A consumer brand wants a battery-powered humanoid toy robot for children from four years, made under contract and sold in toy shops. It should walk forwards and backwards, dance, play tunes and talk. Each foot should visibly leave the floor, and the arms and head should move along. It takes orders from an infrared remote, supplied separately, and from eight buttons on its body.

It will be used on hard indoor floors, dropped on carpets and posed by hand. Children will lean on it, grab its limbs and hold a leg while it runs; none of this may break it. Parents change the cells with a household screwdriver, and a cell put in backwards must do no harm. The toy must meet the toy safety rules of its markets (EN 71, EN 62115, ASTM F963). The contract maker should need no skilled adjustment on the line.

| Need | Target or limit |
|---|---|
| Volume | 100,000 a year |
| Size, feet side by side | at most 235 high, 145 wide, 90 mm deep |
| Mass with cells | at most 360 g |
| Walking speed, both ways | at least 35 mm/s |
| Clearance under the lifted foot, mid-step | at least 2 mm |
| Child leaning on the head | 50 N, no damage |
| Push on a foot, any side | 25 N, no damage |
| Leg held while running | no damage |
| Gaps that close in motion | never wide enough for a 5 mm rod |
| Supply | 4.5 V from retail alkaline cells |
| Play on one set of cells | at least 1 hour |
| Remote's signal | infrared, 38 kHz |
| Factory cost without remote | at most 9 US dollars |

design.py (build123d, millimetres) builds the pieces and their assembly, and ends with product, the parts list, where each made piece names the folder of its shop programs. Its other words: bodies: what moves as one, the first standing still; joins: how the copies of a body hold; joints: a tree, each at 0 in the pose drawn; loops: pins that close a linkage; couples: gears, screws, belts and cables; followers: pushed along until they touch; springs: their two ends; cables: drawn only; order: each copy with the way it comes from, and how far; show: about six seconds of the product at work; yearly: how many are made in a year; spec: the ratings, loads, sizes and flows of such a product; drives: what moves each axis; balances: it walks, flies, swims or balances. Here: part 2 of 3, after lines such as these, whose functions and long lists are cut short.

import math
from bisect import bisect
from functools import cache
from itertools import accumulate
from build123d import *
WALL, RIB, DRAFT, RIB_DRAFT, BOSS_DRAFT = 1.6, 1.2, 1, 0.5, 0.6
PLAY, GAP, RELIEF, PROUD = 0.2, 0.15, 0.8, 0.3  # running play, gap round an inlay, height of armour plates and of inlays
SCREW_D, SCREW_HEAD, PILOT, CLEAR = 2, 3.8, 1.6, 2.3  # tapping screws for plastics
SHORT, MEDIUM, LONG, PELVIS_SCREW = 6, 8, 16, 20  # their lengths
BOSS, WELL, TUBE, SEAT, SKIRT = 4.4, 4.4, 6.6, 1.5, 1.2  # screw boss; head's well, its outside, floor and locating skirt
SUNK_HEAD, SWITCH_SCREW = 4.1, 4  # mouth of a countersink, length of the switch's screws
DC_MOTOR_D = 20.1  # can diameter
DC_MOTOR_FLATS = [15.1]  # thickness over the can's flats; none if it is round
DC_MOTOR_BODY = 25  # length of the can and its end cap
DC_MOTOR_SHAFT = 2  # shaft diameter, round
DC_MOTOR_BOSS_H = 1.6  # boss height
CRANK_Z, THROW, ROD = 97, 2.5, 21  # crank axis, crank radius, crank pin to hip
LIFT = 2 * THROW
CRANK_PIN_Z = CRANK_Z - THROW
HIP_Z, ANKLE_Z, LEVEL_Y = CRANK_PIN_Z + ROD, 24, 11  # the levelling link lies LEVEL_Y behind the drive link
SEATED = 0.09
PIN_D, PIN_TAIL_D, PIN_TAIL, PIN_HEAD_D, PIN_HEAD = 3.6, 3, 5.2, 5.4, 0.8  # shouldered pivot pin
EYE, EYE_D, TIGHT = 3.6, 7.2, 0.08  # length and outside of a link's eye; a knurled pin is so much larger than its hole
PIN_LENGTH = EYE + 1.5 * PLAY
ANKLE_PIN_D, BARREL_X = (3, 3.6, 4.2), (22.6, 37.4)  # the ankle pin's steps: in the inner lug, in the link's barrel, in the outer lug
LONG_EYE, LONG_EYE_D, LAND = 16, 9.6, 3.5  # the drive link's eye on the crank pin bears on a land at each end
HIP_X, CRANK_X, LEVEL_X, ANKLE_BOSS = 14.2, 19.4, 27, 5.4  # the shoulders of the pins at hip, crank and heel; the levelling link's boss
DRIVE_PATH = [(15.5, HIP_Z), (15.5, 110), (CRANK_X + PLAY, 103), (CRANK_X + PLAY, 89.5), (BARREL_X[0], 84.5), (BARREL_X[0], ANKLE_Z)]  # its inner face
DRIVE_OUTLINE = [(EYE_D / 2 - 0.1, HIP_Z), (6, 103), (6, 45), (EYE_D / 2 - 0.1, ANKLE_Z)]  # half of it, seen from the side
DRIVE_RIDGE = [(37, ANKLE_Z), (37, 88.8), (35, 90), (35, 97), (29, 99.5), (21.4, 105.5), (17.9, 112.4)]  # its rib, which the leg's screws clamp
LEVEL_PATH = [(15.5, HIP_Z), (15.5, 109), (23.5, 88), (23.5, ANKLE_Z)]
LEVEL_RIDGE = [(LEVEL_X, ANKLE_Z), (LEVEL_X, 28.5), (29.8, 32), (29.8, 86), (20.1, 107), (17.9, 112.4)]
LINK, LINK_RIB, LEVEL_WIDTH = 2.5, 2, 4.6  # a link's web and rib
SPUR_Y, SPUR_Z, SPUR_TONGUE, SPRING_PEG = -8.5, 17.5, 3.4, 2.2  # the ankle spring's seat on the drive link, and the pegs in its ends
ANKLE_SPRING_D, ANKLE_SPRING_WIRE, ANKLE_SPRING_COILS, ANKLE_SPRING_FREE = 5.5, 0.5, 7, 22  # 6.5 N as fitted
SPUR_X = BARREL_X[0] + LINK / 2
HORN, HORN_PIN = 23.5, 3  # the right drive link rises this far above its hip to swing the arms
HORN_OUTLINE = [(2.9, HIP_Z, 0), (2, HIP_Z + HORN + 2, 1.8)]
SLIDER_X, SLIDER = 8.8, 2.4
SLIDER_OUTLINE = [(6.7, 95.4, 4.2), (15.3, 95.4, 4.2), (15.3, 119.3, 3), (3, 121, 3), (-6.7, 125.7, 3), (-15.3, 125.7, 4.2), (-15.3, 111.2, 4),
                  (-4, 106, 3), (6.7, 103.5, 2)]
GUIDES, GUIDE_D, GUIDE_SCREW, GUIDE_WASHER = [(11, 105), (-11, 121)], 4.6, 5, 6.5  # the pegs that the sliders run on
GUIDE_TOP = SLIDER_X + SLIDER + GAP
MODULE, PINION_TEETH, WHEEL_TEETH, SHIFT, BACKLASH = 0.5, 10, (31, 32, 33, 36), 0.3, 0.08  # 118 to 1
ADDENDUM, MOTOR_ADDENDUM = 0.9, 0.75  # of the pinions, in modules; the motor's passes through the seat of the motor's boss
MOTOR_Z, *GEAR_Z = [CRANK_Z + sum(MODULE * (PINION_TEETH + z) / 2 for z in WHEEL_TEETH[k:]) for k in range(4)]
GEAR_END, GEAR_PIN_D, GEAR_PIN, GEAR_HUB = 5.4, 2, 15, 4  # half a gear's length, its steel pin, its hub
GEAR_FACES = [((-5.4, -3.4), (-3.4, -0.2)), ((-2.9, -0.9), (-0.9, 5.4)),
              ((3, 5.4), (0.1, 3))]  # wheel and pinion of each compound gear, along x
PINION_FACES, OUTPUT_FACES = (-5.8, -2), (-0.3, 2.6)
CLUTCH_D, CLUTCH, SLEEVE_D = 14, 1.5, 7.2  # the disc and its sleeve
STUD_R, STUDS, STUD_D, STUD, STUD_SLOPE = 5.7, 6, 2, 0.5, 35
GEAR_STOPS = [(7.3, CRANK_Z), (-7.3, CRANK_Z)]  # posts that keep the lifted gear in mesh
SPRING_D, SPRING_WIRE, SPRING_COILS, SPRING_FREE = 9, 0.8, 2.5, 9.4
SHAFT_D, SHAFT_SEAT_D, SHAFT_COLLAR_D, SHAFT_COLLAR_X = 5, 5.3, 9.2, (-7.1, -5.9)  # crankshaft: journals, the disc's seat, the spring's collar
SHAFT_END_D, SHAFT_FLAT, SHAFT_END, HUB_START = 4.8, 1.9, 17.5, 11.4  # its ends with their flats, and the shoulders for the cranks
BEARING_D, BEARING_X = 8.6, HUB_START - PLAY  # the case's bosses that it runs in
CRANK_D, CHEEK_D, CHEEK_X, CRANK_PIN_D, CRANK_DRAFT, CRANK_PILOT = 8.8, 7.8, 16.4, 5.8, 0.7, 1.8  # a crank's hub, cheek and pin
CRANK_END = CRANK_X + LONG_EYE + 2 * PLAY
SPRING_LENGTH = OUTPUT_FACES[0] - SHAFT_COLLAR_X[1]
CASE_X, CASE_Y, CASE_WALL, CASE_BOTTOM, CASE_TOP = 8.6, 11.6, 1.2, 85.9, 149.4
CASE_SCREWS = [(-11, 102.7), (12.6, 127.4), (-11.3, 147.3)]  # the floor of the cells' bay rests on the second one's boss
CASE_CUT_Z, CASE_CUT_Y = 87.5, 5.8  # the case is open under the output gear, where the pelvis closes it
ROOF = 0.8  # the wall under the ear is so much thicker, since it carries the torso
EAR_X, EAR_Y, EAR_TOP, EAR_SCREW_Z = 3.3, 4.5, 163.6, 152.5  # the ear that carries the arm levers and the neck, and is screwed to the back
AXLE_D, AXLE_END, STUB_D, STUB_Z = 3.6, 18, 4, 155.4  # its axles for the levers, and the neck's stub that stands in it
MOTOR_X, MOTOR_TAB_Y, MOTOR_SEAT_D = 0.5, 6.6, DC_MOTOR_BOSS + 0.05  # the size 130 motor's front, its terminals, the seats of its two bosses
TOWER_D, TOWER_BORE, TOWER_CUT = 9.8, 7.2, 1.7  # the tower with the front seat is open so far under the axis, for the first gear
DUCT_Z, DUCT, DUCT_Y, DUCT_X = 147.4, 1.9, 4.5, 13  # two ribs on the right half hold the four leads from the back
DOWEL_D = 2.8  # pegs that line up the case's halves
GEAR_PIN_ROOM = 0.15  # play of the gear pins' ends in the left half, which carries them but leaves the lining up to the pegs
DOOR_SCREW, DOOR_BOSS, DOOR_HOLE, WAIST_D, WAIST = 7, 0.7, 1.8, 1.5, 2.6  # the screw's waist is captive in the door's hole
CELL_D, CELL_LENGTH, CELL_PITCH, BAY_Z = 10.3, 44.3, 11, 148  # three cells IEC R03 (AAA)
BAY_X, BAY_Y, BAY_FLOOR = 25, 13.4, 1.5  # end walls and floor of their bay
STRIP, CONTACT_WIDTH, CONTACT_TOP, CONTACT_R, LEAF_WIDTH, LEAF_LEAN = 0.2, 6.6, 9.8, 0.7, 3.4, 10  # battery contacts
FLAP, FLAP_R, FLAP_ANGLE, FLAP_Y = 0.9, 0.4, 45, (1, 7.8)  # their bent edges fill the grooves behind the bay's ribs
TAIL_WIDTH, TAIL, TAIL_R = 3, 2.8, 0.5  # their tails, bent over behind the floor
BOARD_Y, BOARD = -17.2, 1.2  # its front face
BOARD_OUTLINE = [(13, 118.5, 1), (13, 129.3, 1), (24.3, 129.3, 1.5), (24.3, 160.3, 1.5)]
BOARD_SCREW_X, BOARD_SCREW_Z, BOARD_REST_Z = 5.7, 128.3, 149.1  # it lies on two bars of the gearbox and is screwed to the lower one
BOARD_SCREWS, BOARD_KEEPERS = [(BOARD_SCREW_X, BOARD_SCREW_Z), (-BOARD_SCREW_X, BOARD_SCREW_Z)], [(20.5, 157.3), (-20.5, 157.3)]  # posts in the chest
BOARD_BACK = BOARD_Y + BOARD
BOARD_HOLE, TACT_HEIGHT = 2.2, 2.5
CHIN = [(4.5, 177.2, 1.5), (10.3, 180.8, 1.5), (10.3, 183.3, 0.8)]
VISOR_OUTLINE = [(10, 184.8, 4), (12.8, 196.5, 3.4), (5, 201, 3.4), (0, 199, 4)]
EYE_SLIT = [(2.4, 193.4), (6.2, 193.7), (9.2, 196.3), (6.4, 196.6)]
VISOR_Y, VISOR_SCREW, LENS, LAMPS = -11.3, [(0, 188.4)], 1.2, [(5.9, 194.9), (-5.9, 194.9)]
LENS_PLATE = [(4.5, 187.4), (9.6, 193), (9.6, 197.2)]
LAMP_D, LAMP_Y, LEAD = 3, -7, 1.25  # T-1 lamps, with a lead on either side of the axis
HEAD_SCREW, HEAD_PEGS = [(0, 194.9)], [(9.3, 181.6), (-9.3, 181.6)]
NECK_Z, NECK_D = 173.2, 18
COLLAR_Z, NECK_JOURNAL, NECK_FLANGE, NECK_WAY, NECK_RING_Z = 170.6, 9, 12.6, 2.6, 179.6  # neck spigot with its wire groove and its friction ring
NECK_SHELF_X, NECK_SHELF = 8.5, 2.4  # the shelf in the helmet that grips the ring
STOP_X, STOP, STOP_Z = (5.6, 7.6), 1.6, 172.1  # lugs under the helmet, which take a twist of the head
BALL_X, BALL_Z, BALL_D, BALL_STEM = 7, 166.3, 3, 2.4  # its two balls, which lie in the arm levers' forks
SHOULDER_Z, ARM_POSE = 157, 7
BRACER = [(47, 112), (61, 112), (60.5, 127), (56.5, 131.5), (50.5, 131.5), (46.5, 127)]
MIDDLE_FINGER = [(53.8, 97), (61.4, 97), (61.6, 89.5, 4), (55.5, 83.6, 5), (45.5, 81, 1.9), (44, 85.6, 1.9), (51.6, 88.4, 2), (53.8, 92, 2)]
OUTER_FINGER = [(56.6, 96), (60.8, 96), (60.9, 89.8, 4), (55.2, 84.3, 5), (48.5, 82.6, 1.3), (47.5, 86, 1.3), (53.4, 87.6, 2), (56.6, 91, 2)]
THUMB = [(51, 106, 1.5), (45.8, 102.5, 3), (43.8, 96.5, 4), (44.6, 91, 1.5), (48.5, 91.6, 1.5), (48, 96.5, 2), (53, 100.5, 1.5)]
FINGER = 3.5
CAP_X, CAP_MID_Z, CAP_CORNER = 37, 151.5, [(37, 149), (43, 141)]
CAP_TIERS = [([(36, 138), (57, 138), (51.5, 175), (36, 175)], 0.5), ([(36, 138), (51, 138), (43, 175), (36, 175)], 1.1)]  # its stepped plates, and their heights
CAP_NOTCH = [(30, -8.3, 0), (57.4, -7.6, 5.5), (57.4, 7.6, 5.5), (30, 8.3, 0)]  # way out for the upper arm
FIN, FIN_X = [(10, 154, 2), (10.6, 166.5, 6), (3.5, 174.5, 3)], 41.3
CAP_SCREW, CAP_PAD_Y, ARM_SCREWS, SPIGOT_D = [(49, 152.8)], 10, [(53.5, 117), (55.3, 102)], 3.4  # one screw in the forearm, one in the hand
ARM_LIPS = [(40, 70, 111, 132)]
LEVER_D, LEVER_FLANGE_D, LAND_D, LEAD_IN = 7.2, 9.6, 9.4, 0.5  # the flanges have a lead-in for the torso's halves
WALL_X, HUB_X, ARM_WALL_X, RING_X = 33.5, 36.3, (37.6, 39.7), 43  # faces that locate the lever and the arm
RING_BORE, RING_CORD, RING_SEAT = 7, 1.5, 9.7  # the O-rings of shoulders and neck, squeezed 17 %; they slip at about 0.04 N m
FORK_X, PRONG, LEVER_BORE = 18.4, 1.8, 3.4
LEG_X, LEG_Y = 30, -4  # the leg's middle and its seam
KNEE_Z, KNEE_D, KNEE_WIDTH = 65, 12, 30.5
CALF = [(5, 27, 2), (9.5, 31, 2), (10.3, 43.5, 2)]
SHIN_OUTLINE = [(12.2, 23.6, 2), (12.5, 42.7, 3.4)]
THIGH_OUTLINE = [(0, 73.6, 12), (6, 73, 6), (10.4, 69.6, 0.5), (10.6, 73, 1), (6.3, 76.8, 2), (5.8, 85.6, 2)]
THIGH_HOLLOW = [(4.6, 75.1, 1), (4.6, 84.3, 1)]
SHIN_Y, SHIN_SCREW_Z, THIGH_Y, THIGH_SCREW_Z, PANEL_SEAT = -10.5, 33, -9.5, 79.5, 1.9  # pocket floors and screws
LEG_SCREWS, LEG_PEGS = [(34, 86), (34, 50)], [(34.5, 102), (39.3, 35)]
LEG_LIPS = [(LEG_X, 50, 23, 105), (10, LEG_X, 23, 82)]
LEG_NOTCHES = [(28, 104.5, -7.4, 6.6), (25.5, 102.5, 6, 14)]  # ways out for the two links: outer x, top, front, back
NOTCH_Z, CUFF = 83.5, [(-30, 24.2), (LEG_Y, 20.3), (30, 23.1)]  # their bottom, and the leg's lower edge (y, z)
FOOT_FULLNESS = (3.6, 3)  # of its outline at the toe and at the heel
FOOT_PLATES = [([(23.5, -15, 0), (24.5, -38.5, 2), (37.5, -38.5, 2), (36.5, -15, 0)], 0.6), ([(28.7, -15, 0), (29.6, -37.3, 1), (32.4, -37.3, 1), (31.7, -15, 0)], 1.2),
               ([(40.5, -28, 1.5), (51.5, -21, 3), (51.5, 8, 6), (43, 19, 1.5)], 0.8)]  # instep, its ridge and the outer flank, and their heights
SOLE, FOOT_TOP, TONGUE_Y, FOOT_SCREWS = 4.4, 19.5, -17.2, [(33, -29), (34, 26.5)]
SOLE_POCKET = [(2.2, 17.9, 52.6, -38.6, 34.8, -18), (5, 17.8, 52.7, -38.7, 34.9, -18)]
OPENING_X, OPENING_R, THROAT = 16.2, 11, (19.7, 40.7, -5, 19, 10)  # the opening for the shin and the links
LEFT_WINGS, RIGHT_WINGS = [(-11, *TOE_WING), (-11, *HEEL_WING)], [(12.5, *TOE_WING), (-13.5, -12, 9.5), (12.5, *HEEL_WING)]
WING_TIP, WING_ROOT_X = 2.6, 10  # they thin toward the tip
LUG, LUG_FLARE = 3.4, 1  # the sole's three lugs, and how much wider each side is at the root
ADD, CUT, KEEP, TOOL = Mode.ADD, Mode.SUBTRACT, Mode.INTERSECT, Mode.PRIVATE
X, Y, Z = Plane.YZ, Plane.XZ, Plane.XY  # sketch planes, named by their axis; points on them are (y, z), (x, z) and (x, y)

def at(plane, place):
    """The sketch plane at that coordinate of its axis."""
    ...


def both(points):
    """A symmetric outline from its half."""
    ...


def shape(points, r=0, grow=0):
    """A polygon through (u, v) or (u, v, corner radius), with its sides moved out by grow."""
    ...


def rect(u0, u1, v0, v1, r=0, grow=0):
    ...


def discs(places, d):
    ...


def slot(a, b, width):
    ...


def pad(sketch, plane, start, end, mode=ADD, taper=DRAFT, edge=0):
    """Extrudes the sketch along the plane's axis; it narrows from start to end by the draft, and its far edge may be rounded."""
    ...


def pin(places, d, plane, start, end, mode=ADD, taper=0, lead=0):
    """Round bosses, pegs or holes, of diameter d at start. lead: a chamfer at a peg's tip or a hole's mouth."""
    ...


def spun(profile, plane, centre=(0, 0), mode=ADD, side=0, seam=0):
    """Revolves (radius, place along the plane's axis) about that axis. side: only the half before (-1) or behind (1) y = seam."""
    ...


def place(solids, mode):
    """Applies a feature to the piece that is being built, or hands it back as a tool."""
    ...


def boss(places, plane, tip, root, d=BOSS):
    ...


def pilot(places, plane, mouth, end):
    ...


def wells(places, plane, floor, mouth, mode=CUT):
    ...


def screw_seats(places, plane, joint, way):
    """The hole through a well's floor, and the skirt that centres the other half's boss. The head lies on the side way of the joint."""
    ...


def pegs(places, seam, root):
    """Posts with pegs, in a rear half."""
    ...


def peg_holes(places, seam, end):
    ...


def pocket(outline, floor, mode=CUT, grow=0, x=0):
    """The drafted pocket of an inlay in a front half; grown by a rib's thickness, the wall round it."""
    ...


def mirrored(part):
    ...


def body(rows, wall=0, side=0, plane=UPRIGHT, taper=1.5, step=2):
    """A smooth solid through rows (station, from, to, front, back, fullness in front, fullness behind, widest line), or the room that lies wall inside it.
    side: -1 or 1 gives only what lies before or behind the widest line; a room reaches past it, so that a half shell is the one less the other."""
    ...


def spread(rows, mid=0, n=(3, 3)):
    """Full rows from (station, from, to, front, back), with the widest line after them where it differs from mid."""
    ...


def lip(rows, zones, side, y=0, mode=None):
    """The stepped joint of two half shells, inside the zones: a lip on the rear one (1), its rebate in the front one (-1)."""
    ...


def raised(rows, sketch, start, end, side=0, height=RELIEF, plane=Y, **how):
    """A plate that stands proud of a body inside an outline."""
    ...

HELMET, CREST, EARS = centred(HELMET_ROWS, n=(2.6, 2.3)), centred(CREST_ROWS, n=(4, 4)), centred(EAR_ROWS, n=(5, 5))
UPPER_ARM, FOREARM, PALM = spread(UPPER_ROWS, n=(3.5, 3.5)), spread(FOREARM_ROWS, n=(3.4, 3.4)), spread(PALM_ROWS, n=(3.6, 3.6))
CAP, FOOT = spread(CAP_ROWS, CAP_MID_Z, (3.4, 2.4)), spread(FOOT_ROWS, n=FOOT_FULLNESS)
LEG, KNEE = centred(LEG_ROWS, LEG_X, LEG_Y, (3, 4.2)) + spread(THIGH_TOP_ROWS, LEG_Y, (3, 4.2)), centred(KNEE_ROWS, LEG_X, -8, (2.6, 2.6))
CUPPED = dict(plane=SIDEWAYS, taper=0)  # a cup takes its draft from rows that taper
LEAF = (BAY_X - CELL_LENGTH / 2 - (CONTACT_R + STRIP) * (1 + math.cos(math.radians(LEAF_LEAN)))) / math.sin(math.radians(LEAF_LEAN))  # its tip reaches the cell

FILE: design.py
def contact(leaves, bent=True):
    """A plate against the end wall (x = 0) on the floor (y = 0), a folded leaf for each cell, a bent flap at each edge, and a tail through the floor."""
    lean, outer = math.radians(LEAF_LEAN), CONTACT_R + STRIP
    hub, out, down = Vector(-outer, CONTACT_TOP), Vector(-math.cos(lean), math.sin(lean)), Vector(-math.sin(lean), -math.cos(lean))
    knee, edge = Vector(-STRIP - TAIL_R, TAIL_R - BAY_FLOOR), max(leaves) + CONTACT_WIDTH / 2
    with BuildPart() as piece:
        with BuildSketch(X.offset(-STRIP)):
            add(rect(0, CONTACT_TOP - 1, -edge, edge, 0.5))
        extrude(amount=STRIP)
        for s in (1, -1):
            with BuildSketch(at(Y, sum(FLAP_Y) / 2)):
                with BuildLine():
                    centre, run = Vector(-STRIP - FLAP_R, s * edge), Vector(0, s * FLAP).rotate(Axis.Z, s * FLAP_ANGLE)
                    arcs = [ThreePointArc(*(centre + Vector(r, 0).rotate(Axis.Z, s * FLAP_ANGLE * k / 2) for k in range(3))) for r in (FLAP_R, FLAP_R + STRIP)]
                    Line(arcs[0] @ 0, arcs[1] @ 0)
                    Polyline(arcs[0] @ 1, arcs[0] @ 1 + run, arcs[1] @ 1 + run, arcs[1] @ 1)
                make_face()
            extrude(amount=(FLAP_Y[1] - FLAP_Y[0]) / 2, both=True)
        for z in leaves:
            with BuildSketch(Z.offset(z)):
                with BuildLine():
                    for r in (CONTACT_R, outer):
                        Line((hub.X + r, CONTACT_TOP - 1), hub + (r, 0))
                        ThreePointArc(hub + (r, 0), hub + (0, r), hub + out * r)
                        Line(hub + out * r, hub + out * r + down * LEAF)
                    Line((-STRIP, CONTACT_TOP - 1), (0, CONTACT_TOP - 1))
                    Line(hub + out * CONTACT_R + down * LEAF, hub + out * outer + down * LEAF)
                make_face()
            extrude(amount=LEAF_WIDTH / 2, both=True)
        with BuildSketch():
            if bent:
                with BuildLine():
                    for r in (TAIL_R, TAIL_R + STRIP):
                        Line((knee.X + r, 0), knee + (r, 0))
                        RadiusArc(knee + (r, 0), knee - (0, r), r)
                        Line(knee - (0, r), knee - (TAIL, r))
                    Line((-STRIP, 0), (0, 0))
                    Line(knee - (TAIL, TAIL_R), knee - (TAIL, TAIL_R + STRIP))
                make_face()
            else:
                add(rect(-STRIP, 0, knee.Y - TAIL - (TAIL_R + STRIP / 2) * math.pi / 2, 0))
        extrude(amount=TAIL_WIDTH / 2, both=True)
    return piece.part


END_LEAVES, BRIDGE_LEAVES = (0,), (-CELL_PITCH / 2, CELL_PITCH / 2)


def make_end_contact():
    return contact(END_LEAVES)


def make_bridge_contact():
    return contact(BRIDGE_LEAVES)


def make_main_board():
    with BuildPart() as board:
        with BuildSketch():
            add(shape(both(BOARD_OUTLINE)))
            add(discs(BOARD_SCREWS, BOARD_HOLE), mode=CUT)
        extrude(amount=BOARD)
    return board.part


# ---------------------------------------------------------------- head
def helmet_skin(side):
    for rows in (HELMET, CREST, EARS):
        add(body(rows, side=side))
    spun([(0, NECK_Z + 0.1), (NECK_D / 2, NECK_Z + 0.35), (NECK_D / 2, NECK_Z + 5), (0, NECK_Z + 5)], Z, side=side)


def neck_room(mode=CUT):
    r = NECK_D / 2 - WALL
    return spun([(0, NECK_Z + WALL + 0.3), (r, NECK_Z + WALL + 0.5), (r, NECK_Z + 6), (0, NECK_Z + 6)], Z, mode=mode)


def neck_seat(side):
    """The shelf round the friction ring, and the stop lugs."""
    add(pad(rect(-NECK_SHELF_X, NECK_SHELF_X, NECK_RING_Z - NECK_SHELF / 2, NECK_RING_Z + NECK_SHELF / 2, grow=0.15), Y, side * 18, 0, TOOL,
            BOSS_DRAFT) & body(HELMET, WALL / 2))
    pad(Sketch([rect(s * STOP_X[0], s * STOP_X[1], STOP_Z, NECK_Z + 1) for s in (1, -1)]), Y, 0, side * STOP)
    neck_bore()


def neck_bore(mode=CUT):
    r, seat, step = LEVER_D / 2 + PLAY / 2, RING_SEAT / 2, NECK_Z + WALL + 1
    return spun([(0, NECK_Z - 1), (r, NECK_Z - 1), (r, step), (seat, step), (seat, NECK_RING_Z + 3), (0, NECK_RING_Z + 3)], Z, mode=mode)


def make_helmet_front():
    with BuildPart() as inside:
        pocket(VISOR_OUTLINE, VISOR_Y, ADD, RIB)
        boss(HEAD_SCREW, Y, SKIRT + PLAY, VISOR_Y)
        boss(LAMPS, Y, LAMP_Y, VISOR_Y, LAMP_D + 2.3)
        boss(HEAD_PEGS, Y, -PLAY, -20)
        add(body(HELMET, WALL / 2), mode=KEEP)
    with BuildPart() as shell:
        helmet_skin(-1)
        add(raised(HELMET, shape(both(CHIN)), -3, -20, -1))
        add(body(HELMET, WALL, -1), mode=CUT)
        neck_room()
        add(inside.part)
        pocket(VISOR_OUTLINE, VISOR_Y)
        pin(LAMPS, LAMP_D + PLAY, Y, LAMP_Y, VISOR_Y, CUT, BOSS_DRAFT, lead=0.2)  # a T-1 lamp is glued in
        pin(VISOR_SCREW, CLEAR, Y, VISOR_Y, VISOR_Y + SEAT, CUT)
        pilot(HEAD_SCREW, Y, SKIRT + PLAY, -MEDIUM)
        peg_holes(HEAD_PEGS, -PLAY, -9)
        neck_seat(-1)
    return shell.part


def make_helmet_rear():
    joint = SKIRT + PLAY
    with BuildPart() as inside:
        boss(HEAD_SCREW, Y, PLAY, 20, TUBE)
        pegs(HEAD_PEGS, 0, 20)
        add(body(HELMET, WALL / 2), mode=KEEP)
    with BuildPart() as shell:
        helmet_skin(1)
        add(body(HELMET, WALL, 1), mode=CUT)
        neck_room()
        add(inside.part)
        wells(HEAD_SCREW, Y, joint + SEAT, 20)
        screw_seats(HEAD_SCREW, Y, joint, 1)
        neck_seat(1)
    return shell.part


def eye_slits(grow=0):
    return Sketch([shape([(s * x, z) for x, z in EYE_SLIT], 0.5, grow) for s in (1, -1)])


def make_visor():
    with BuildPart() as room:
        pad(shape(both(VISOR_OUTLINE), grow=-RIB), Y, VISOR_Y, -20)
        add(body(HELMET, WALL - PROUD), mode=KEEP)
        pin(VISOR_SCREW, BOSS + 0.4, Y, VISOR_Y - LENS, -20, CUT, -BOSS_DRAFT)
        pin(VISOR_SCREW, BOSS - 0.6, Y, VISOR_Y, VISOR_Y - LENS, CUT)
    with BuildPart() as visor:
        pad(shape(both(VISOR_OUTLINE)), Y, VISOR_Y, -20)
        add(body(HELMET, -PROUD), mode=KEEP)
        add(room.part, mode=CUT)
        pad(eye_slits(0.1), Y, VISOR_Y, -20, CUT, 0)
        pilot(VISOR_SCREW, Y, VISOR_Y, VISOR_Y + SEAT - SHORT - 0.5)
    return visor.part


def make_eye_lens():
    (_, screw_z), = VISOR_SCREW
    with BuildPart() as lens:
        pad(eye_slits(), Y, VISOR_Y, -20, taper=RIB_DRAFT)
        add(body(HELMET), mode=KEEP)
        pad(shape(both(LENS_PLATE), 1), Y, VISOR_Y, VISOR_Y - LENS, taper=0)
        pad(slot((0, screw_z), (0, screw_z - 3), BOSS - 0.5), Y, VISOR_Y, VISOR_Y - LENS, CUT, 0)
    return lens.part


def make_neck_spigot():
    """It stands in the gearbox's ear. The helmet grips its ring, so a twisted head slips on it and spares the balls."""
    r, flange, stub, low = NECK_JOURNAL / 2, NECK_FLANGE / 2, STUB_D / 2, EAR_TOP + PLAY
    with BuildPart() as spigot:
        spun([(0, STUB_Z), (stub - 0.5, STUB_Z), (stub, STUB_Z + 0.5), (stub, low), (3.8, low), (3.8, COLLAR_Z - 1.5), (flange, COLLAR_Z - 1.5),
              (flange, COLLAR_Z - GAP - LEAD_IN), (flange - LEAD_IN, COLLAR_Z - GAP), (r, COLLAR_Z - GAP), (r, NECK_Z), (LEVER_D / 2, NECK_Z),
              *ring_groove(NECK_Z + WALL + 0.65, NECK_RING_Z)], Z)
        pin([(0, BALL_Z)], BALL_STEM, X, -BALL_X, BALL_X)
        with Locations((BALL_X, 0, BALL_Z), (-BALL_X, 0, BALL_Z)):
            Sphere(BALL_D / 2, rotation=(0, 90, 0))
        neck_groove()
    return spigot.part


def neck_groove(mode=CUT):
    half = NECK_WAY / 2
    return pad(shape([(-half - 0.2, -8, 0), (half + 0.2, -8, 0), (half, 0.9, 1), (-half, 0.9, 1)]), Z, BALL_Z - 1.4, NECK_RING_Z + 4, mode, 0)


# ---------------------------------------------------------------- arms
def arm_bores(mode=CUT):
    neck, seat = LEVER_D / 2 + PLAY / 2, RING_SEAT / 2
    return spun([(0, CAP_X - 1), (neck, CAP_X - 1), (neck, ARM_WALL_X[1]), (seat, ARM_WALL_X[1] + 0.05), (seat, RING_X + 3), (0, RING_X + 3)],
                X, (0, SHOULDER_Z), mode)


def arm_shell(side):
    """The half of an arm with two fingers, hollowed, and with the seats for its lever."""
    for rows in (UPPER_ARM, FOREARM, PALM):
        add(body(rows, side=side))
    add(raised(FOREARM, shape(BRACER, 1.5), side * 3, side * 15, side, 0.6))
    pad(shape(MIDDLE_FINGER), Y, 0, side * FINGER, taper=2, edge=1)
    pad(shape(OUTER_FINGER), Y, 0, side * 2 * FINGER, edge=0.9)
    if side < 0:
        pad(shape(THUMB), Y, 0, -1.6 * FINGER, taper=2, edge=1)
    for rows in (UPPER_ARM, FOREARM, PALM):
        add(body(rows, WALL, side), mode=CUT)
    lip(FOREARM, ARM_LIPS, side)
    spun([(0, ARM_WALL_X[0] - 0.1), (6.2, ARM_WALL_X[0] + 0.05), (6.2, ARM_WALL_X[1] - 0.1), (0, ARM_WALL_X[1] + 0.05)], X, (0, SHOULDER_Z), side=side)
    add(pad(rect(RING_X - 1.9, RING_X + 1.9, SHOULDER_Z - 7.3, SHOULDER_Z + 10), Y, side * 12, 0, TOOL, RIB_DRAFT) & body(UPPER_ARM, WALL / 2))


@cache
def make_left_arm_front():
    joint = SKIRT + PLAY
    with BuildPart() as shell:
        arm_shell(-1)
        for spot, rows in zip(ARM_SCREWS, (FOREARM, PALM)):
            add(pin([spot], BOSS, Y, joint, -15, TOOL, -BOSS_DRAFT) & body(rows, WALL / 2))
        add(pin(CAP_SCREW, BOSS, Y, 0, -15, TOOL, -BOSS_DRAFT) & body(UPPER_ARM, WALL / 2))
        pin(CAP_SCREW, SPIGOT_D, Y, 0, SKIRT - PLAY, lead=0.2)
        pilot(ARM_SCREWS, Y, joint, joint + SEAT - MEDIUM - 0.6)
        pin(CAP_SCREW, PILOT, Y, SKIRT, -6, CUT, BOSS_DRAFT)
        arm_bores()
    return shell.part


@cache
def make_left_arm_rear():
    joint = SKIRT + PLAY
    with BuildPart() as shell:
        arm_shell(1)
        for spot, rows in zip(ARM_SCREWS, (FOREARM, PALM)):
            add(pin([spot], TUBE, Y, PLAY, 15, TOOL, -BOSS_DRAFT) & body(rows, WALL / 2))
        add(pin(CAP_SCREW, SPIGOT_D + 1.9, Y, 0, 15, TOOL, -BOSS_DRAFT) & body(UPPER_ARM, WALL / 2))
        pin(CAP_SCREW, BOSS + 0.2, Y, 6, CAP_PAD_Y, taper=DRAFT)
        wells(ARM_SCREWS, Y, joint + SEAT, 15)
        screw_seats(ARM_SCREWS, Y, joint, 1)
        pin(CAP_SCREW, CLEAR, Y, 0, CAP_PAD_Y, CUT)
        pin(CAP_SCREW, SPIGOT_D + 0.1, Y, 0, SKIRT, CUT)
        arm_bores()
    return shell.part


def make_right_arm_front():
    return mirrored(make_left_arm_front())


def make_right_arm_rear():
    return mirrored(make_left_arm_rear())


def cap_openings(mode=CUT):
    """All that lies inboard of the cap's rim, and the notch for the upper arm."""
    return place([pad(shape([(0, 200), (CAP_X, 200), *CAP_CORNER, (CAP_CORNER[1][0], 110), (0, 110)]), Y, -50, 50, TOOL, 0),
                  pad(shape(CAP_NOTCH), Z, 140, CAP_MID_Z - 3.5, TOOL, 0)], mode)


def cap_screw_hole(mode=CUT):
    return spun([(0, CAP_PAD_Y - 1), (CLEAR / 2, CAP_PAD_Y - 1), (CLEAR / 2, CAP_PAD_Y + SEAT), (WELL / 2, CAP_PAD_Y + SEAT),
                 (WELL / 2 + 0.1, 15), (0, 15)], Y, CAP_SCREW[0], mode)


@cache
def make_left_shoulder_cap():
    (x, z), = CAP_SCREW
    with BuildPart() as cap:
        add(body(CAP, **CUPPED))
        for outline, height in CAP_TIERS:
            add(body(CAP, -height, **CUPPED) & pad(shape(outline), Y, -20, 20, TOOL, 0))
        pad(shape(both(FIN)), X, CAP_X, FIN_X, taper=14, edge=0.9)
        add(body(CAP, WALL, **CUPPED), mode=CUT)
        add(pad(rect(CAP_PAD_Y - 0.1, 15, z - 2.8, z + 2.8), X, x + 11.5, x - 3, TOOL, RIB_DRAFT) & body(CAP, WALL / 2, **CUPPED))
        cap_openings()
        cap_screw_hole()
    return cap.part


def make_right_shoulder_cap():
    return mirrored(make_left_shoulder_cap())


def ring_groove(start, ring):
    """The end of a shaft from start on, with the groove for a friction ring."""
    r, land, half = LEVER_D / 2, LAND_D / 2, 0.7 * RING_CORD
    return [(r, start), (land, start), (land, ring - half), (r, ring - half), (r, ring + half), (land, ring + half), (land, ring + 2),
            (land - 0.5, ring + 2.5), (0, ring + 2.5)]


def arm_lever(driven):
    """The shoulder shaft, about its own axis, with the fork for the neck's ball; the driven one has a second fork for the horn's pin.
    It runs on an axle of the gearbox, which carries the arm until the torso's halves close round it."""
    r, flange, inner, outer = LEVER_D / 2, LEVER_FLANGE_D / 2, WALL_X - PLAY, HUB_X + 0.1
    gap, high, low = BALL_D / 2 + PLAY / 2, BALL_Z - SHOULDER_Z + 1.8, HIP_Z + HORN - SHOULDER_Z - 2.5
    with BuildPart() as lever:
        spun([(0, EAR_X + PLAY), (r, EAR_X + PLAY), (r, inner - 1.5), (flange, inner - 1.5), (flange, inner - LEAD_IN), (flange - LEAD_IN, inner), (r, inner),
              (r, outer), (5.2, outer), (6, outer + 0.3), (6, ARM_WALL_X[0] - PLAY), (r, ARM_WALL_X[0] - PLAY), *ring_groove(ARM_WALL_X[1] + PLAY, RING_X)], X)
        pad(rect(BALL_X - 2, BALL_X + 2, -gap - PRONG, gap + PRONG), Z, 0, high, taper=RIB_DRAFT)  # fork for the neck's ball
        pad(shape(both([(gap - 0.05, r + 0.3, 1), (gap + 0.03, high - 0.4, 0), (gap + 0.7, high + 0.4, 0)])), X, EAR_X + PLAY, BALL_X + 3, CUT, 0)
        if driven:
            pad(rect(FORK_X - 0.2, FORK_X + LINK + 0.1, -HORN_PIN / 2 - 2.6, HORN_PIN / 2 + 2.6), Z, 0, low, taper=RIB_DRAFT)  # fork for the horn's pin
            pad(shape(both([(HORN_PIN / 2 + 0.2, low - 1, 0), (HORN_PIN / 2 + 0.05, low + LIFT + 5, 1.4)])), X, FORK_X - 1, FORK_X + 4, CUT, 0)
        lever_bore()
        axle_bore()
    return lever.part


def lever_bore(mode=CUT):
    return pin([(0, 0)], LEVER_BORE, X, RING_X + 2.5, AXLE_END + 1.8, mode, BOSS_DRAFT)


def axle_bore(mode=CUT):
    return pin([(0, 0)], AXLE_D + PLAY, X, EAR_X + PLAY, AXLE_END + 0.4, mode, BOSS_DRAFT)


def make_left_arm_lever():
    return arm_lever(False)


def make_right_arm_lever():
    return mirrored(arm_lever(True))


# ---------------------------------------------------------------- legs and feet
def leg_shell(side):
    """Knee discs on the half of a leg, then the room inside it."""
    half, r = KNEE_WIDTH / 2, KNEE_D / 2
    steps = [(0, half), (r - 2.6, half - 0.1), (r - 2.2, half - 0.5), (r - 0.6, half - 0.6), (r, half - 1.3)]
    spun([*((u, LEG_X - x) for u, x in steps), *((u, LEG_X + x) for u, x in reversed(steps))], X, (LEG_Y, KNEE_Z), side=side, seam=LEG_Y)
    add(body(LEG, WALL, side), mode=CUT)
    lip(LEG, LEG_LIPS, side, LEG_Y)


def cuff(mode=CUT):
    return pad(shape([*CUFF, (CUFF[-1][0], 0), (CUFF[0][0], 0)]), X, 0, 2 * LEG_X, mode, 0)


def leg_notches(side, mode=CUT):
    """They are open toward the seam."""
    return place([pad(rect(0, x, NOTCH_Z, top, 2), Y, LEG_Y - side, back if side > 0 else front, TOOL, RIB_DRAFT)
                  for x, top, front, back in LEG_NOTCHES if side > 0 or front < LEG_Y], mode)


PANELS = [(SHIN_OUTLINE, SHIN_Y, SHIN_SCREW_Z), (THIGH_OUTLINE, THIGH_Y, THIGH_SCREW_Z)]


@cache
def make_left_leg_front():
    with BuildPart() as inside:
        for outline, floor, z in PANELS:
            pocket(outline, floor, ADD, RIB, LEG_X)
            pin([(LEG_X, z)], BOSS + 0.4, Y, floor, floor + PANEL_SEAT)
        boss(LEG_SCREWS, Y, -LINK_RIB / 2, -20)
        boss(LEG_PEGS, Y, LEG_Y - PLAY, -20)
        add(body(LEG, WALL / 2), mode=KEEP)
    with BuildPart() as shell:
        add(body(LEG, side=-1))
        add(body(KNEE))
        leg_shell(-1)
        add(body(KNEE, WALL + 0.4), mode=CUT)
        add(inside.part)
        for outline, floor, z in PANELS:
            pocket(outline, floor, x=LEG_X)
            pin([(LEG_X, z)], CLEAR, Y, floor, floor + PANEL_SEAT, CUT)
        pilot(LEG_SCREWS, Y, -LINK_RIB / 2, -MEDIUM)
        peg_holes(LEG_PEGS, LEG_Y - PLAY, LEG_Y - 7)
        leg_notches(-1)
        cuff()
    return shell.part


@cache
def make_left_leg_rear():
    with BuildPart() as inside:
        boss(LEG_SCREWS, Y, LINK_RIB / 2, 25, TUBE)
        pegs(LEG_PEGS, LEG_Y, 25)
        add(body(LEG, WALL / 2), mode=KEEP)
    with BuildPart() as shell:
        add(body(LEG, side=1))
        add(raised(LEG, Pos(LEG_X, 0) * shape(both(CALF)), 5, 25, 1))
        leg_shell(1)
        add(inside.part)
        wells(LEG_SCREWS, Y, LINK_RIB / 2 + SEAT, 25)
        pin(LEG_SCREWS, CLEAR, Y, LINK_RIB / 2, LINK_RIB / 2 + SEAT, CUT)
        leg_notches(1)
        cuff()
    return shell.part


def make_right_leg_front():
    return mirrored(make_left_leg_front())


def make_right_leg_rear():
    return mirrored(make_left_leg_rear())


def leg_panel(outline, floor, z, hollow):
    """An inlay that follows the leg's front, with a boss for one screw."""
    with BuildPart() as room:
        pad(Pos(LEG_X, 0) * hollow, Y, floor, -20)
        add(body(LEG, WALL - PROUD), mode=KEEP)
        pin([(LEG_X, z)], BOSS - 0.4, Y, floor, -20, CUT, -BOSS_DRAFT)
    with BuildPart() as panel:
        pad(Pos(LEG_X, 0) * shape(both(outline)), Y, floor, -20)
        add(body(LEG, -PROUD), mode=KEEP)
        add(room.part, mode=CUT)
        pilot([(LEG_X, z)], Y, floor, floor + PANEL_SEAT - SHORT - 0.5)
    return panel.part


def make_shin_panel():
    return leg_panel(*PANELS[0], shape(both(SHIN_OUTLINE), grow=-RIB))


def make_thigh_panel():
    return leg_panel(*PANELS[1], shape(both(THIGH_HOLLOW)))


def foot_opening(mode=CUT):
    """The shin's place, behind the tongue."""
    return pad(Pos(LEG_X, 0) * shape(both([(OPENING_X, TONGUE_Y, OPENING_R), (OPENING_X, 40, 1)]), grow=PLAY), Z, FOOT_TOP + 10, FOOT_TOP, mode)


def foot_throat(mode=CUT):
    """Takes the feather edge off the opening at the heel, and lets the ankle's lugs through."""
    lugs = rect(BARREL_X[0] - LUG - 0.8, BARREL_X[1] + LUG + 0.8, -EYE_D / 2 - 1.4, EYE_D / 2 + 1.4, 1)
    return place([pad(outline, Z, FOOT_TOP - 4, FOOT_TOP, TOOL) for outline in (rect(*THROAT), lugs)], mode)


FOOT_JOINT_Z = SOLE + 0.8


@cache
def make_left_foot():
    with BuildPart() as foot:
        add(body(FOOT, taper=0))
        for outline, height in FOOT_PLATES:
            add(raised(FOOT, shape(outline), SOLE + 2, 30, height=height, plane=Z, taper=0))
        add(body(FOOT, WALL + 0.2, taper=0), mode=CUT)
        pad(rect(0, 70, -60, 60), Z, SOLE, -10, CUT, 0)
        add(pin(FOOT_SCREWS, BOSS, Z, FOOT_JOINT_Z, 30, TOOL, -BOSS_DRAFT) & body(FOOT, WALL / 2, taper=0))
        foot_opening()
        foot_throat()
        pilot(FOOT_SCREWS, Z, FOOT_JOINT_Z, FOOT_JOINT_Z + MEDIUM)
    return foot.part


def make_right_foot():
    return mirrored(make_left_foot())


ANKLES = [(0, ANKLE_Z), (LEVEL_Y, ANKLE_Z)]

# The sole's lugs: inner face, y, the pin's diameter, and the side to which the hole lies
LUGS = [(BARREL_X[0] - PLAY - LUG, 0, ANKLE_PIN_D[0], -1), (BARREL_X[1] + PLAY, 0, ANKLE_PIN_D[2], -1), (LEVEL_X + PLAY, LEVEL_Y, PIN_D, 1)]


def sole(wings):
    """The ribbed sole with its wings, which carry the robot while the other foot is up, the ankle's fork, the levelling link's lug and the spring's seat."""
    floor, half, tip = SOLE_POCKET[0][0], EYE_D / 2 + 0.2, min(x for x, *_ in wings)
    root = half + LUG_FLARE + 0.8
    with BuildPart() as room:
        add(body(spread(SOLE_POCKET, n=FOOT_FULLNESS), taper=0))
        for _, y0, y1 in wings:  # ribs
            pad(rect(0, 70, y0, y1), Z, floor, SOLE + 1, CUT, 0)
        for x, y0, y1 in ((70, -root, root), (LEVEL_X + 2 * LUG, 0, LEVEL_Y + root), (SPUR_X + 4, SPUR_Y - 4, 0)):  # pads under the lugs and the spring
            pad(rect(0, x, y0, y1, 1), Z, floor, SOLE + 1, CUT, 0)
    with BuildPart() as plate:
        add(body(FOOT, taper=0))
        pad(rect(0, 70, -60, 60), Z, 0, SOLE, KEEP, 0)
        for x, y0, y1 in wings:
            pad(shape([(x, y0, 1.5), (LEG_X + 5, y0, 1), (LEG_X + 5, y1, 1), (x, y1, 1.5)]), Z, 0, SOLE, taper=2)
        pad(shape([(tip, WING_TIP), (WING_ROOT_X, SOLE), (WING_ROOT_X, SOLE + 1), (tip, SOLE + 1)]), Y, -60, 60, CUT, 0)
        add(room.part, mode=CUT)
        for x, y, d, way in LUGS:
            side = Pos(y, 0) * shape(both([(half + LUG_FLARE, SOLE, 0), (half, ANKLE_Z + half, half - 0.3)]))
            add(pad(rect(x, x + LUG, y - 6, y + 6), Z, ANKLE_Z + half, SOLE, TOOL, -BOSS_DRAFT) & pad(side, X, 0, 70, TOOL, 0))
            pin([(y, ANKLE_Z + way * SEATED)], d + PLAY, X, x + LUG + 0.1, x - PLAY, CUT, lead=0.3)
        pin([(SPUR_X, SPUR_Y)], ANKLE_SPRING_D - 2 * ANKLE_SPRING_WIRE - PLAY, Z, SOLE, SOLE + SPRING_PEG, taper=DRAFT, lead=0.5)
        pin(FOOT_SCREWS, TUBE + 0.3, Z, floor, FOOT_JOINT_Z + SKIRT, taper=DRAFT)
        wells(FOOT_SCREWS, Z, FOOT_JOINT_Z - SEAT, -1)
        screw_seats(FOOT_SCREWS, Z, FOOT_JOINT_Z, -1)
    return plate.part


def make_left_sole():
    return sole(LEFT_WINGS)


def make_right_sole():
    return mirrored(sole(RIGHT_WINGS))


def link_bar(path, outline, ridge, rib_x):
    """A cranked bar of T section, with a running eye at the hip: a web on path, inside outline, and a rib out to ridge, which is LINK_RIB thick at rib_x."""
    top_x = path[0][0]
    half = LINK_RIB / 2 + (rib_x - top_x) * math.tan(math.radians(RIB_DRAFT))
    add(pad(shape([*path, *((x + LINK, z) for x, z in reversed(path))]), Y, -10, 10, TOOL, 0) & pad(outline, X, 0, 50, TOOL, 0))
    add(pad(shape([*((x + 1, z) for x, z in path), *ridge]), Y, -5, 5, TOOL, 0) & pad(rect(-half, half, 0, HIP_Z + 1), X, top_x, 40, TOOL, RIB_DRAFT))
    pin([(0, HIP_Z)], EYE_D, X, top_x + LINK, top_x)
    pin([(0, HIP_Z)], EYE_D, X, top_x, HIP_X + PLAY, taper=DRAFT)


def hip_hole(way):
    pin([(0, HIP_Z + way * SEATED)], PIN_D + PLAY, X, HIP_X + PLAY + EYE, HIP_X, CUT, lead=0.3)


def crank_pin_d(x):
    return CRANK_PIN_D - 2 * (x - CRANK_X) * math.tan(math.radians(CRANK_DRAFT))


def long_bore():
    """The hole of the long eye follows the crank pin's taper. The pin lies on the bottom of its inner end and on the top of the land at its outer end."""
    start, end = CRANK_X + PLAY, CRANK_X + PLAY + LONG_EYE
    pin([(0, CRANK_PIN_Z + SEATED)], crank_pin_d(start) + PLAY, X, start, end - LAND, CUT, CRANK_DRAFT, lead=0.4)
    pin([(0, CRANK_PIN_Z - SEATED)], crank_pin_d(end - LAND) + PLAY - 0.02, X, end - LAND, end, CUT)


def drive_link(horn):
    """The leg's backbone. 25 N on the foot stress it with 27 MPa, and with 50 in the bend under the long eye; acetal yields at 65."""
    seat, tongue = ANKLE_SPRING_D / 2 + PLAY, SPUR_TONGUE / 2
    spur = [(0, ANKLE_Z + 2.5), (SPUR_Y - seat, SPUR_Z + 2.2, 0.8), (SPUR_Y - seat, SPUR_Z), (SPUR_Y - tongue, SPUR_Z),
            (SPUR_Y - tongue + PLAY, SPUR_Z - SPRING_PEG, 0.8), (SPUR_Y + tongue - PLAY, SPUR_Z - SPRING_PEG, 0.8), (SPUR_Y + tongue, SPUR_Z),
            (SPUR_Y + seat + 1, SPUR_Z), (0, ANKLE_Z - 2.5)]
    with BuildPart() as link:
        link_bar(DRIVE_PATH, shape(both(DRIVE_OUTLINE)), DRIVE_RIDGE, LEG_SCREWS[0][0])
        pin([(0, CRANK_PIN_Z)], LONG_EYE_D, X, CRANK_X + PLAY, CRANK_X + PLAY + LONG_EYE, taper=BOSS_DRAFT)
        pin(ANKLES[:1], EYE_D + 0.3, X, *BARREL_X, taper=BOSS_DRAFT)
        pad(shape(spur), X, BARREL_X[0], BARREL_X[0] + LINK, taper=0)
        if horn:
            pad(shape(both(HORN_OUTLINE)), X, DRIVE_PATH[0][0], DRIVE_PATH[0][0] + LINK, taper=0)
            pin([(0, HIP_Z + HORN)], HORN_PIN, X, DRIVE_PATH[0][0] + LINK, FORK_X + LINK + 0.6, lead=0.4)
        hip_hole(-1)
        long_bore()
        pin(ANKLES[:1], ANKLE_PIN_D[1] - TIGHT, X, *reversed(BARREL_X), CUT, lead=0.15)
        pin(LEG_SCREWS, CLEAR, Y, -LINK_RIB, LINK_RIB, CUT)
    return link.part


def make_left_drive_link():
    return drive_link(False)


def make_right_drive_link():
    return mirrored(drive_link(True))


def make_levelling_link():
    with BuildPart() as link:
        link_bar(LEVEL_PATH, rect(-LEVEL_WIDTH / 2, LEVEL_WIDTH / 2, ANKLE_Z, HIP_Z), LEVEL_RIDGE, LEVEL_X)
        for end in (LEVEL_X, LEVEL_X - ANKLE_BOSS):
            pin(ANKLES[:1], EYE_D - 0.4, X, LEVEL_PATH[-1][0], end, taper=DRAFT)
        hip_hole(1)
        pin(ANKLES[:1], PIN_TAIL_D - TIGHT, X, LEVEL_X, LEVEL_X - ANKLE_BOSS, CUT, lead=0.15)
    return link.part


def make_ankle_spring():
    return coil(ANKLE_SPRING_D, ANKLE_SPRING_WIRE, SPUR_Z - SOLE)


HIPS = [(0, HIP_Z), (LEVEL_Y, HIP_Z)]


@cache
def make_left_hip_slider():
    with BuildPart() as slider:
        with BuildSketch(X.offset(SLIDER_X)):
            add(shape(SLIDER_OUTLINE))
            add([Pos(way * SEATED, 0) * slot((y, z + PLAY), (y, z - LIFT - PLAY), GUIDE_D + PLAY) for (y, z), way in zip(GUIDES, (1, -1))], mode=CUT)
        extrude(amount=SLIDER)
        pin(HIPS, EYE_D, X, SLIDER_X + SLIDER, HIP_X, taper=DRAFT)
        pin(HIPS, PIN_TAIL_D - TIGHT, X, HIP_X, SLIDER_X, CUT, lead=0.15)
    return slider.part


def make_right_hip_slider():
    return mirrored(make_left_hip_slider())


def make_pivot_pin():
    """Along z, with its shoulder on z = 0."""
    r, tail, head = PIN_D / 2, PIN_TAIL_D / 2, PIN_HEAD_D / 2
    with BuildPart() as pivot:
        spun([(0, -PIN_TAIL), (tail - 0.3, -PIN_TAIL), (tail, 0.5 - PIN_TAIL), (tail, 0), (r, 0), (r, PIN_LENGTH), (head, PIN_LENGTH),
              (head, PIN_LENGTH + PIN_HEAD, 0.4), (0, PIN_LENGTH + PIN_HEAD)], Z)
    return pivot.part


BARREL = BARREL_X[1] - BARREL_X[0]


def make_ankle_pin():
    """Along z, with its shoulder on z = 0. Its knurled middle is pressed into the link's barrel, and both ends run in the sole's fork."""
    (tail, r, land), head, end = (d / 2 for d in ANKLE_PIN_D), PIN_HEAD_D / 2, -BARREL - PIN_LENGTH
    with BuildPart() as pivot:
        spun([(0, end), (tail - 0.2, end), (tail, end + 0.3), (tail, 0.2 - BARREL), (r, 0.7 - BARREL), (r, 0), (land, 0), (land, PIN_LENGTH),
              (head, PIN_LENGTH), (head, PIN_LENGTH + PIN_HEAD, 0.4), (0, PIN_LENGTH + PIN_HEAD)], Z)
    return pivot.part


# ---------------------------------------------------------------- gearbox
def teeth(count, pinion, addendum=ADDENDUM):
    """Involute teeth, 20 degrees. A pinion has a tooth pointing down, a wheel a gap pointing up."""
    angle, shift = math.radians(20), SHIFT if pinion else -SHIFT
    pitch = MODULE * count / 2
    base, root, tip = pitch * math.cos(angle), pitch - MODULE * (1.25 - shift), pitch + MODULE * ((addendum if pinion else 1) + shift)
    involute = lambda a: math.tan(a) - a
    half = lambda r: (MODULE * (math.pi / 2 + 2 * shift * math.tan(angle)) - BACKLASH / 2) / (2 * pitch) + involute(angle) - involute(math.acos(min(base / r, 1)))
    flank = [max(base, root), (max(base, root) + tip) / 2, tip]
    spot = lambda k, r, way: Vector(r, 0).rotate(Axis.Z, (-90 if pinion else 90 + 180 / count) + 360 * k / count + way * math.degrees(half(r)))
    with BuildSketch(mode=TOOL) as gear:
        with BuildLine():
            for k in range(count):
                for way in (-1, 1):
                    ThreePointArc(*(spot(k, r, way) for r in flank))
                    if root < base:
                        Line(spot(k, root, way), spot(k, base, way))
                Line(spot(k, tip, -1), spot(k, tip, 1))
                Line(spot(k, root, 1), spot(k + 1, root, -1))
        make_face()
    return gear.sketch


def make_motor_pinion():
    with BuildPart() as gear:
        pad(teeth(PINION_TEETH, True, MOTOR_ADDENDUM), X, *PINION_FACES, taper=0)
        pin([(0, 0)], DC_MOTOR_SHAFT - 0.02, X, *reversed(PINION_FACES), CUT, lead=0.2)  # 1 % tight, 24 MPa of hoop stress; the shaft's knurl carries the torque
    return gear.part


def compound_gear(stage):
    wheel, pinion = GEAR_FACES[stage]
    with BuildPart() as gear:
        pad(teeth(WHEEL_TEETH[stage], False), X, *wheel, taper=0)
        pad(teeth(PINION_TEETH, True), X, *pinion, taper=0 if stage else BOSS_DRAFT)
        for start, end in ((min(wheel + pinion), -GEAR_END), (max(wheel + pinion), GEAR_END)):
            if start != end:
                pin([(0, 0)], GEAR_HUB, X, start, end, taper=BOSS_DRAFT)
        pin([(0, 0)], GEAR_PIN_D + PLAY, X, -GEAR_END, GEAR_END, CUT, lead=0.1)  # a running bore has no draft
    return gear.part


def make_first_gear():
    return compound_gear(0)


def make_second_gear():
    return compound_gear(1)


def make_third_gear():
    return compound_gear(2)


STUD_PLACES = [(STUD_R * math.cos(2 * math.pi * k / STUDS), STUD_R * math.sin(2 * math.pi * k / STUDS)) for k in range(STUDS)]


def make_output_gear():
    """It turns and slides on the clutch disc's sleeve, and the disc lies in its recess."""
    inner, outer = OUTPUT_FACES
    with BuildPart() as gear:
        pad(teeth(WHEEL_TEETH[3], False), X, inner, outer, taper=0)
        pin([(0, 0)], SLEEVE_D + GAP, X, inner, outer, CUT)
        pin([(0, 0)], CLUTCH_D + 2 * PLAY, X, outer, outer - CLUTCH, CUT)
        pin(STUD_PLACES, STUD_D, X, inner, outer, CUT)  # the clutch studs sit in these
    return gear.part


def make_clutch_disc():
    """Pressed on the crankshaft's knurl, until its sleeve meets the collar."""
    back, end = OUTPUT_FACES[1], SHAFT_COLLAR_X[1]
    with BuildPart() as disc:
        pin([(0, 0)], CLUTCH_D, X, back, back - CLUTCH)
        pin([(0, 0)], SLEEVE_D, X, back - CLUTCH, end, taper=BOSS_DRAFT)
        pin(STUD_PLACES, STUD_D - 0.04, X, back - CLUTCH, back - CLUTCH - STUD, taper=90 - STUD_SLOPE)
        pin([(0, 0)], SHAFT_SEAT_D - 0.06, X, end, back, CUT, lead=0.15)
    return disc.part


def coil(d, wire, length):
    with BuildPart() as spring:
        pin([(0, 0)], d, Z, 0, length)
        pin([(0, 0)], d - 2 * wire, Z, 0, length, CUT)
    return spring.part


def make_clutch_spring():
    return coil(SPRING_D, SPRING_WIRE, SPRING_LENGTH)


def shaft_profile():
    """(radius, place) of the crankshaft before its flats are cut."""
    r, end, seat, collar, (start, stop) = SHAFT_D / 2, SHAFT_END_D / 2, SHAFT_SEAT_D / 2, SHAFT_COLLAR_D / 2, SHAFT_COLLAR_X
    tip = [(r, HUB_START), (end, HUB_START), (end, SHAFT_END - 0.5), (end - 0.3, SHAFT_END), (0, SHAFT_END)]
    return [*((u, -z) for u, z in reversed(tip)), (r, start), (collar, start), (collar, stop), (seat, stop),
            (seat, OUTPUT_FACES[1]), (r, OUTPUT_FACES[1] + 0.3), *tip]


def make_crankshaft():
    """Along z, which lies along the robot's x. Both flats face forward, so the two like cranks only go on opposed."""
    with BuildPart() as shaft:
        spun(shaft_profile(), Z)
        for s in (1, -1):
            pad(rect(-SHAFT_D, -SHAFT_FLAT, -SHAFT_D, SHAFT_D), Z, s * HUB_START, s * SHAFT_END, CUT, 0)
    return shaft.part


def crank_socket(mode=CUT):
    """0.04 tight on the crankshaft's knurled end and its flat."""
    with BuildSketch(mode=TOOL) as section:
        Circle(SHAFT_END_D / 2 - 0.02)
        add(rect(-SHAFT_D, 0.02 - SHAFT_FLAT, -SHAFT_D, SHAFT_D), mode=CUT)
    return pad(section.sketch, X, HUB_START, SHAFT_END + PLAY, mode, 0)


def make_crank():
    """A zinc die casting with its pin, which carries the leg; a screw in the pin's end keeps the drive link on."""
    r, tip = CRANK_PIN_D / 2, crank_pin_d(CRANK_END) / 2
    with BuildPart() as crank:
        for end in (HUB_START, CRANK_X):
            pin([(0, 0)], CRANK_D, X, CHEEK_X, end, taper=DRAFT)
        pin([(0, -THROW)], CHEEK_D, X, CHEEK_X, CRANK_X, taper=DRAFT)
        spun([(0, CRANK_X - 1), (r + 0.6, CRANK_X - 1), (r + 0.6, CRANK_X), (r, CRANK_X, 0.4), (tip, CRANK_END - 0.3), (tip - 0.3, CRANK_END),
              (0, CRANK_END)], X, (0, -THROW))
        crank_socket()
        pin([(0, -THROW)], CRANK_PILOT + 0.1, X, CRANK_END, CRANK_END - GUIDE_SCREW - 0.6, CUT, DRAFT, lead=0.2)
    return crank.part


def case_outline(grow=0, top=CASE_TOP):
    return shape([(-CASE_Y, CASE_BOTTOM, CASE_Y - 0.1), (CASE_Y, CASE_BOTTOM, CASE_Y - 0.1), (CASE_Y, top, 4), (-CASE_Y, top, 4)], grow=grow)


def motor_outline(grow=0):
    with BuildSketch(mode=TOOL) as sketch:
        Circle(DC_MOTOR_D / 2 + grow)
        Rectangle(2 * DC_MOTOR_D, DC_MOTOR_FLATS[0] + 2 * grow, mode=KEEP)
    return sketch.sketch


GEAR_AXES = [(0, z) for z in GEAR_Z]


def case_cut(s, mode=CUT):
    return place([pad(rect(-CASE_CUT_Y, CASE_CUT_Y, CASE_BOTTOM - 2, CASE_CUT_Z + 3), X, 0, s * (CASE_X - 1.3), TOOL),
                  pad(rect(-CASE_CUT_Y, CASE_CUT_Y, CASE_BOTTOM - 2, CASE_CUT_Z), X, 0, s * (CASE_X + 1), TOOL)], mode)


def board_pilot(s, mode=CUT):
    return pin([(s * BOARD_SCREW_X, BOARD_SCREW_Z)], PILOT, Y, BOARD_BACK - 0.1, CASE_WALL - CASE_Y + 0.3, mode, BOSS_DRAFT)


def case_half(s, pin_hole):
    """What the two halves share; s is 1 for the left one."""
    floor = CASE_X - 1.3
    pad(case_outline(top=CASE_TOP + ROOF), X, 0, s * CASE_X)
    pad(shape(both([(EAR_Y, CASE_TOP - 1, 0), (EAR_Y, EAR_TOP, 1)])), X, 0, s * EAR_X, taper=RIB_DRAFT)
    pin([(0, SHOULDER_Z)], AXLE_D, X, s * EAR_X, s * AXLE_END, taper=BOSS_DRAFT, lead=0.5)
    for z, half in ((BOARD_SCREW_Z, 2), (BOARD_REST_Z, 0.9)):  # bars for the board
        pad(rect(BOARD_BACK - 0.05, 2 - CASE_Y, z - half, z + half), X, 0, s * CASE_X, taper=RIB_DRAFT)
    pin(CASE_SCREWS + GUIDES, GUIDE_D + 0.2, X, 0, s * CASE_X, taper=BOSS_DRAFT)
    with BuildPart(mode=TOOL) as room:
        pad(case_outline(-CASE_WALL), X, 0, s * floor, edge=0.5)
        pin(CASE_SCREWS + GUIDES, GUIDE_D, X, 0, s * CASE_X, CUT, -BOSS_DRAFT)
    add(room.part, mode=CUT)
    case_cut(s)
    pin(GUIDES, GUIDE_D, X, s * CASE_X, s * GUIDE_TOP, taper=BOSS_DRAFT)
    pin(GEAR_AXES, GEAR_HUB + 0.2, X, s * floor, s * (GEAR_END + GAP), taper=DRAFT)
    pin(GEAR_AXES, pin_hole, X, s * (GEAR_END + GAP), s * (GEAR_PIN / 2 + 0.05), CUT, lead=0.3)
    pin([(0, CRANK_Z)], BEARING_D, X, s * CASE_X, s * BEARING_X, taper=DRAFT)
    pin([(0, CRANK_Z)], SHAFT_D + GAP, X, s * floor, s * BEARING_X, CUT, lead=0.3)
    pin([(0, 0)], STUB_D + PLAY, Z, EAR_TOP, STUB_Z - 0.4, CUT, lead=0.3)
    pin([(0, EAR_SCREW_Z)], CLEAR, Y, -EAR_Y - 1, EAR_Y + 1, CUT)
    pilot(GUIDES, X, s * GUIDE_TOP, 0)
    board_pilot(s)


def motor_room(mode=CUT):
    return pad(Pos(0, MOTOR_Z) * motor_outline(0.2), X, CASE_X - 2, MOTOR_X + DC_MOTOR_BODY + PLAY, mode, RIB_DRAFT)


def make_gearbox_left():
    end = MOTOR_X + DC_MOTOR_BODY + PLAY
    with BuildPart() as half:
        case_half(1, GEAR_PIN_D + GEAR_PIN_ROOM)
        pad(Pos(0, MOTOR_Z) * motor_outline(CASE_WALL + PLAY), X, CASE_X - 1, end + CASE_WALL, taper=RIB_DRAFT)
        motor_room()
        pin([(0, MOTOR_Z)], MOTOR_SEAT_D, X, end, end + CASE_WALL, CUT, lead=0.3)  # seat of the motor's rear boss
        pad(Sketch([slot((y, MOTOR_Z - 0.8), (y, MOTOR_Z + 0.8), 2.6) for y in (MOTOR_TAB_Y, -MOTOR_TAB_Y)]), X, end, end + CASE_WALL, CUT, 0)
        pilot(CASE_SCREWS, X, 0, CASE_X)
        pin(GUIDES, DOWEL_D + 0.1, X, 0, SKIRT, CUT, lead=0.15)
    return half.part


def tower_bore(mode=CUT):
    return pin([(0, MOTOR_Z)], TOWER_BORE, X, -CASE_X, MOTOR_X - DC_MOTOR_BOSS_H, mode, BOSS_DRAFT)


def make_gearbox_right():
    """The gear pins are pressed into it. The motor's front stands on its tower, whose lip takes the motor's boss on two thirds of its round."""
    face = MOTOR_X - 0.05
    with BuildPart() as tower:
        pin([(0, MOTOR_Z)], TOWER_D, X, 1 - CASE_X, face, taper=BOSS_DRAFT)
        pad(rect(-TOWER_D, TOWER_D, MOTOR_Z - TOWER_CUT, MOTOR_Z + TOWER_D), X, 1 - CASE_X, face, KEEP, RIB_DRAFT)
    with BuildPart() as half:
        case_half(-1, GEAR_PIN_D - 0.03)
        add(tower.part)
        tower_bore()
        pin([(0, MOTOR_Z)], MOTOR_SEAT_D, X, face, -2, CUT, lead=0.3)
        for way in (1, -1):
            pad(rect(-DUCT_Y, DUCT_Y, DUCT_Z + way * DUCT / 2, DUCT_Z + way * (DUCT / 2 + RIB)), X, -CASE_X, -DUCT_X, taper=RIB_DRAFT)
        pin(GEAR_STOPS, 2.2, X, 1 - CASE_X, OUTPUT_FACES[0] - STUD - 0.3, taper=DRAFT)
        pin(GUIDES, DOWEL_D, X, -2, SKIRT - PLAY, lead=0.3)
        pin(CASE_SCREWS, CLEAR + 0.1, X, 0, -CASE_X, CUT, BOSS_DRAFT)
    return half.part


# ---------------------------------------------------------------- bought parts
def make_screw(length, washer=0):
    """Pan head with a cross recess; it bears on z = 0."""
    r, head = SCREW_D / 2, SCREW_HEAD / 2
    rim = [(washer / 2, 0), (washer / 2, 0.5), (head, 0.5)] if washer else [(head, 0)]
    with BuildPart() as screw:
        spun([(0, -length), (0.2, -length), (r, 1.6 - length), (r, 0), *rim, (head, 1), (1.3, 1.65), (0, 1.65)], Z)
        for turn in (0, 90):
            pad(Rot(0, 0, turn) * rect(-1, 1, -0.25, 0.25), Z, 1.65, 0.7, CUT, 0)
    return screw.part


def make_sunk_screw(length, waist=0):
    """Countersunk head with a cross recess, flush on z = 0. With a waist it is a pointed, captive tapping screw."""
    r, head, mouth = SCREW_D / 2, SCREW_HEAD / 2, SUNK_HEAD / 2
    neck = WAIST_D / 2 if waist else r
    shank = [(0.5, -length), (r, 0.6 - length), (r, -waist), (neck, -waist)] if waist else [(r, -length)]
    with BuildPart() as screw:
        spun([(0, -length), *shank, (neck, neck - mouth), (head, head - mouth), (head, 0), (0, 0)], Z)
        for turn in (0, 90):
            pad(Rot(0, 0, turn) * rect(-0.9, 0.9, -0.25, 0.25), Z, 0, -0.7, CUT, 0)
    return screw.part


def make_gear_pin():
    r = GEAR_PIN_D / 2
    with BuildPart() as dowel:
        spun([(0, 0), (r - 0.2, 0), (r, 0.2), (r, GEAR_PIN - 0.2), (r - 0.2, GEAR_PIN), (0, GEAR_PIN)], Z)
    return dowel.part


def dc_motor_helper(width, top, length):
    with BuildSketch(Plane.XY.offset(top)) as outline:
        Circle(width / 2)
        for flats in DC_MOTOR_FLATS:
            Rectangle(width + 1, flats + width - DC_MOTOR_D, mode=Mode.INTERSECT)
    return extrude(outline.sketch, -length)
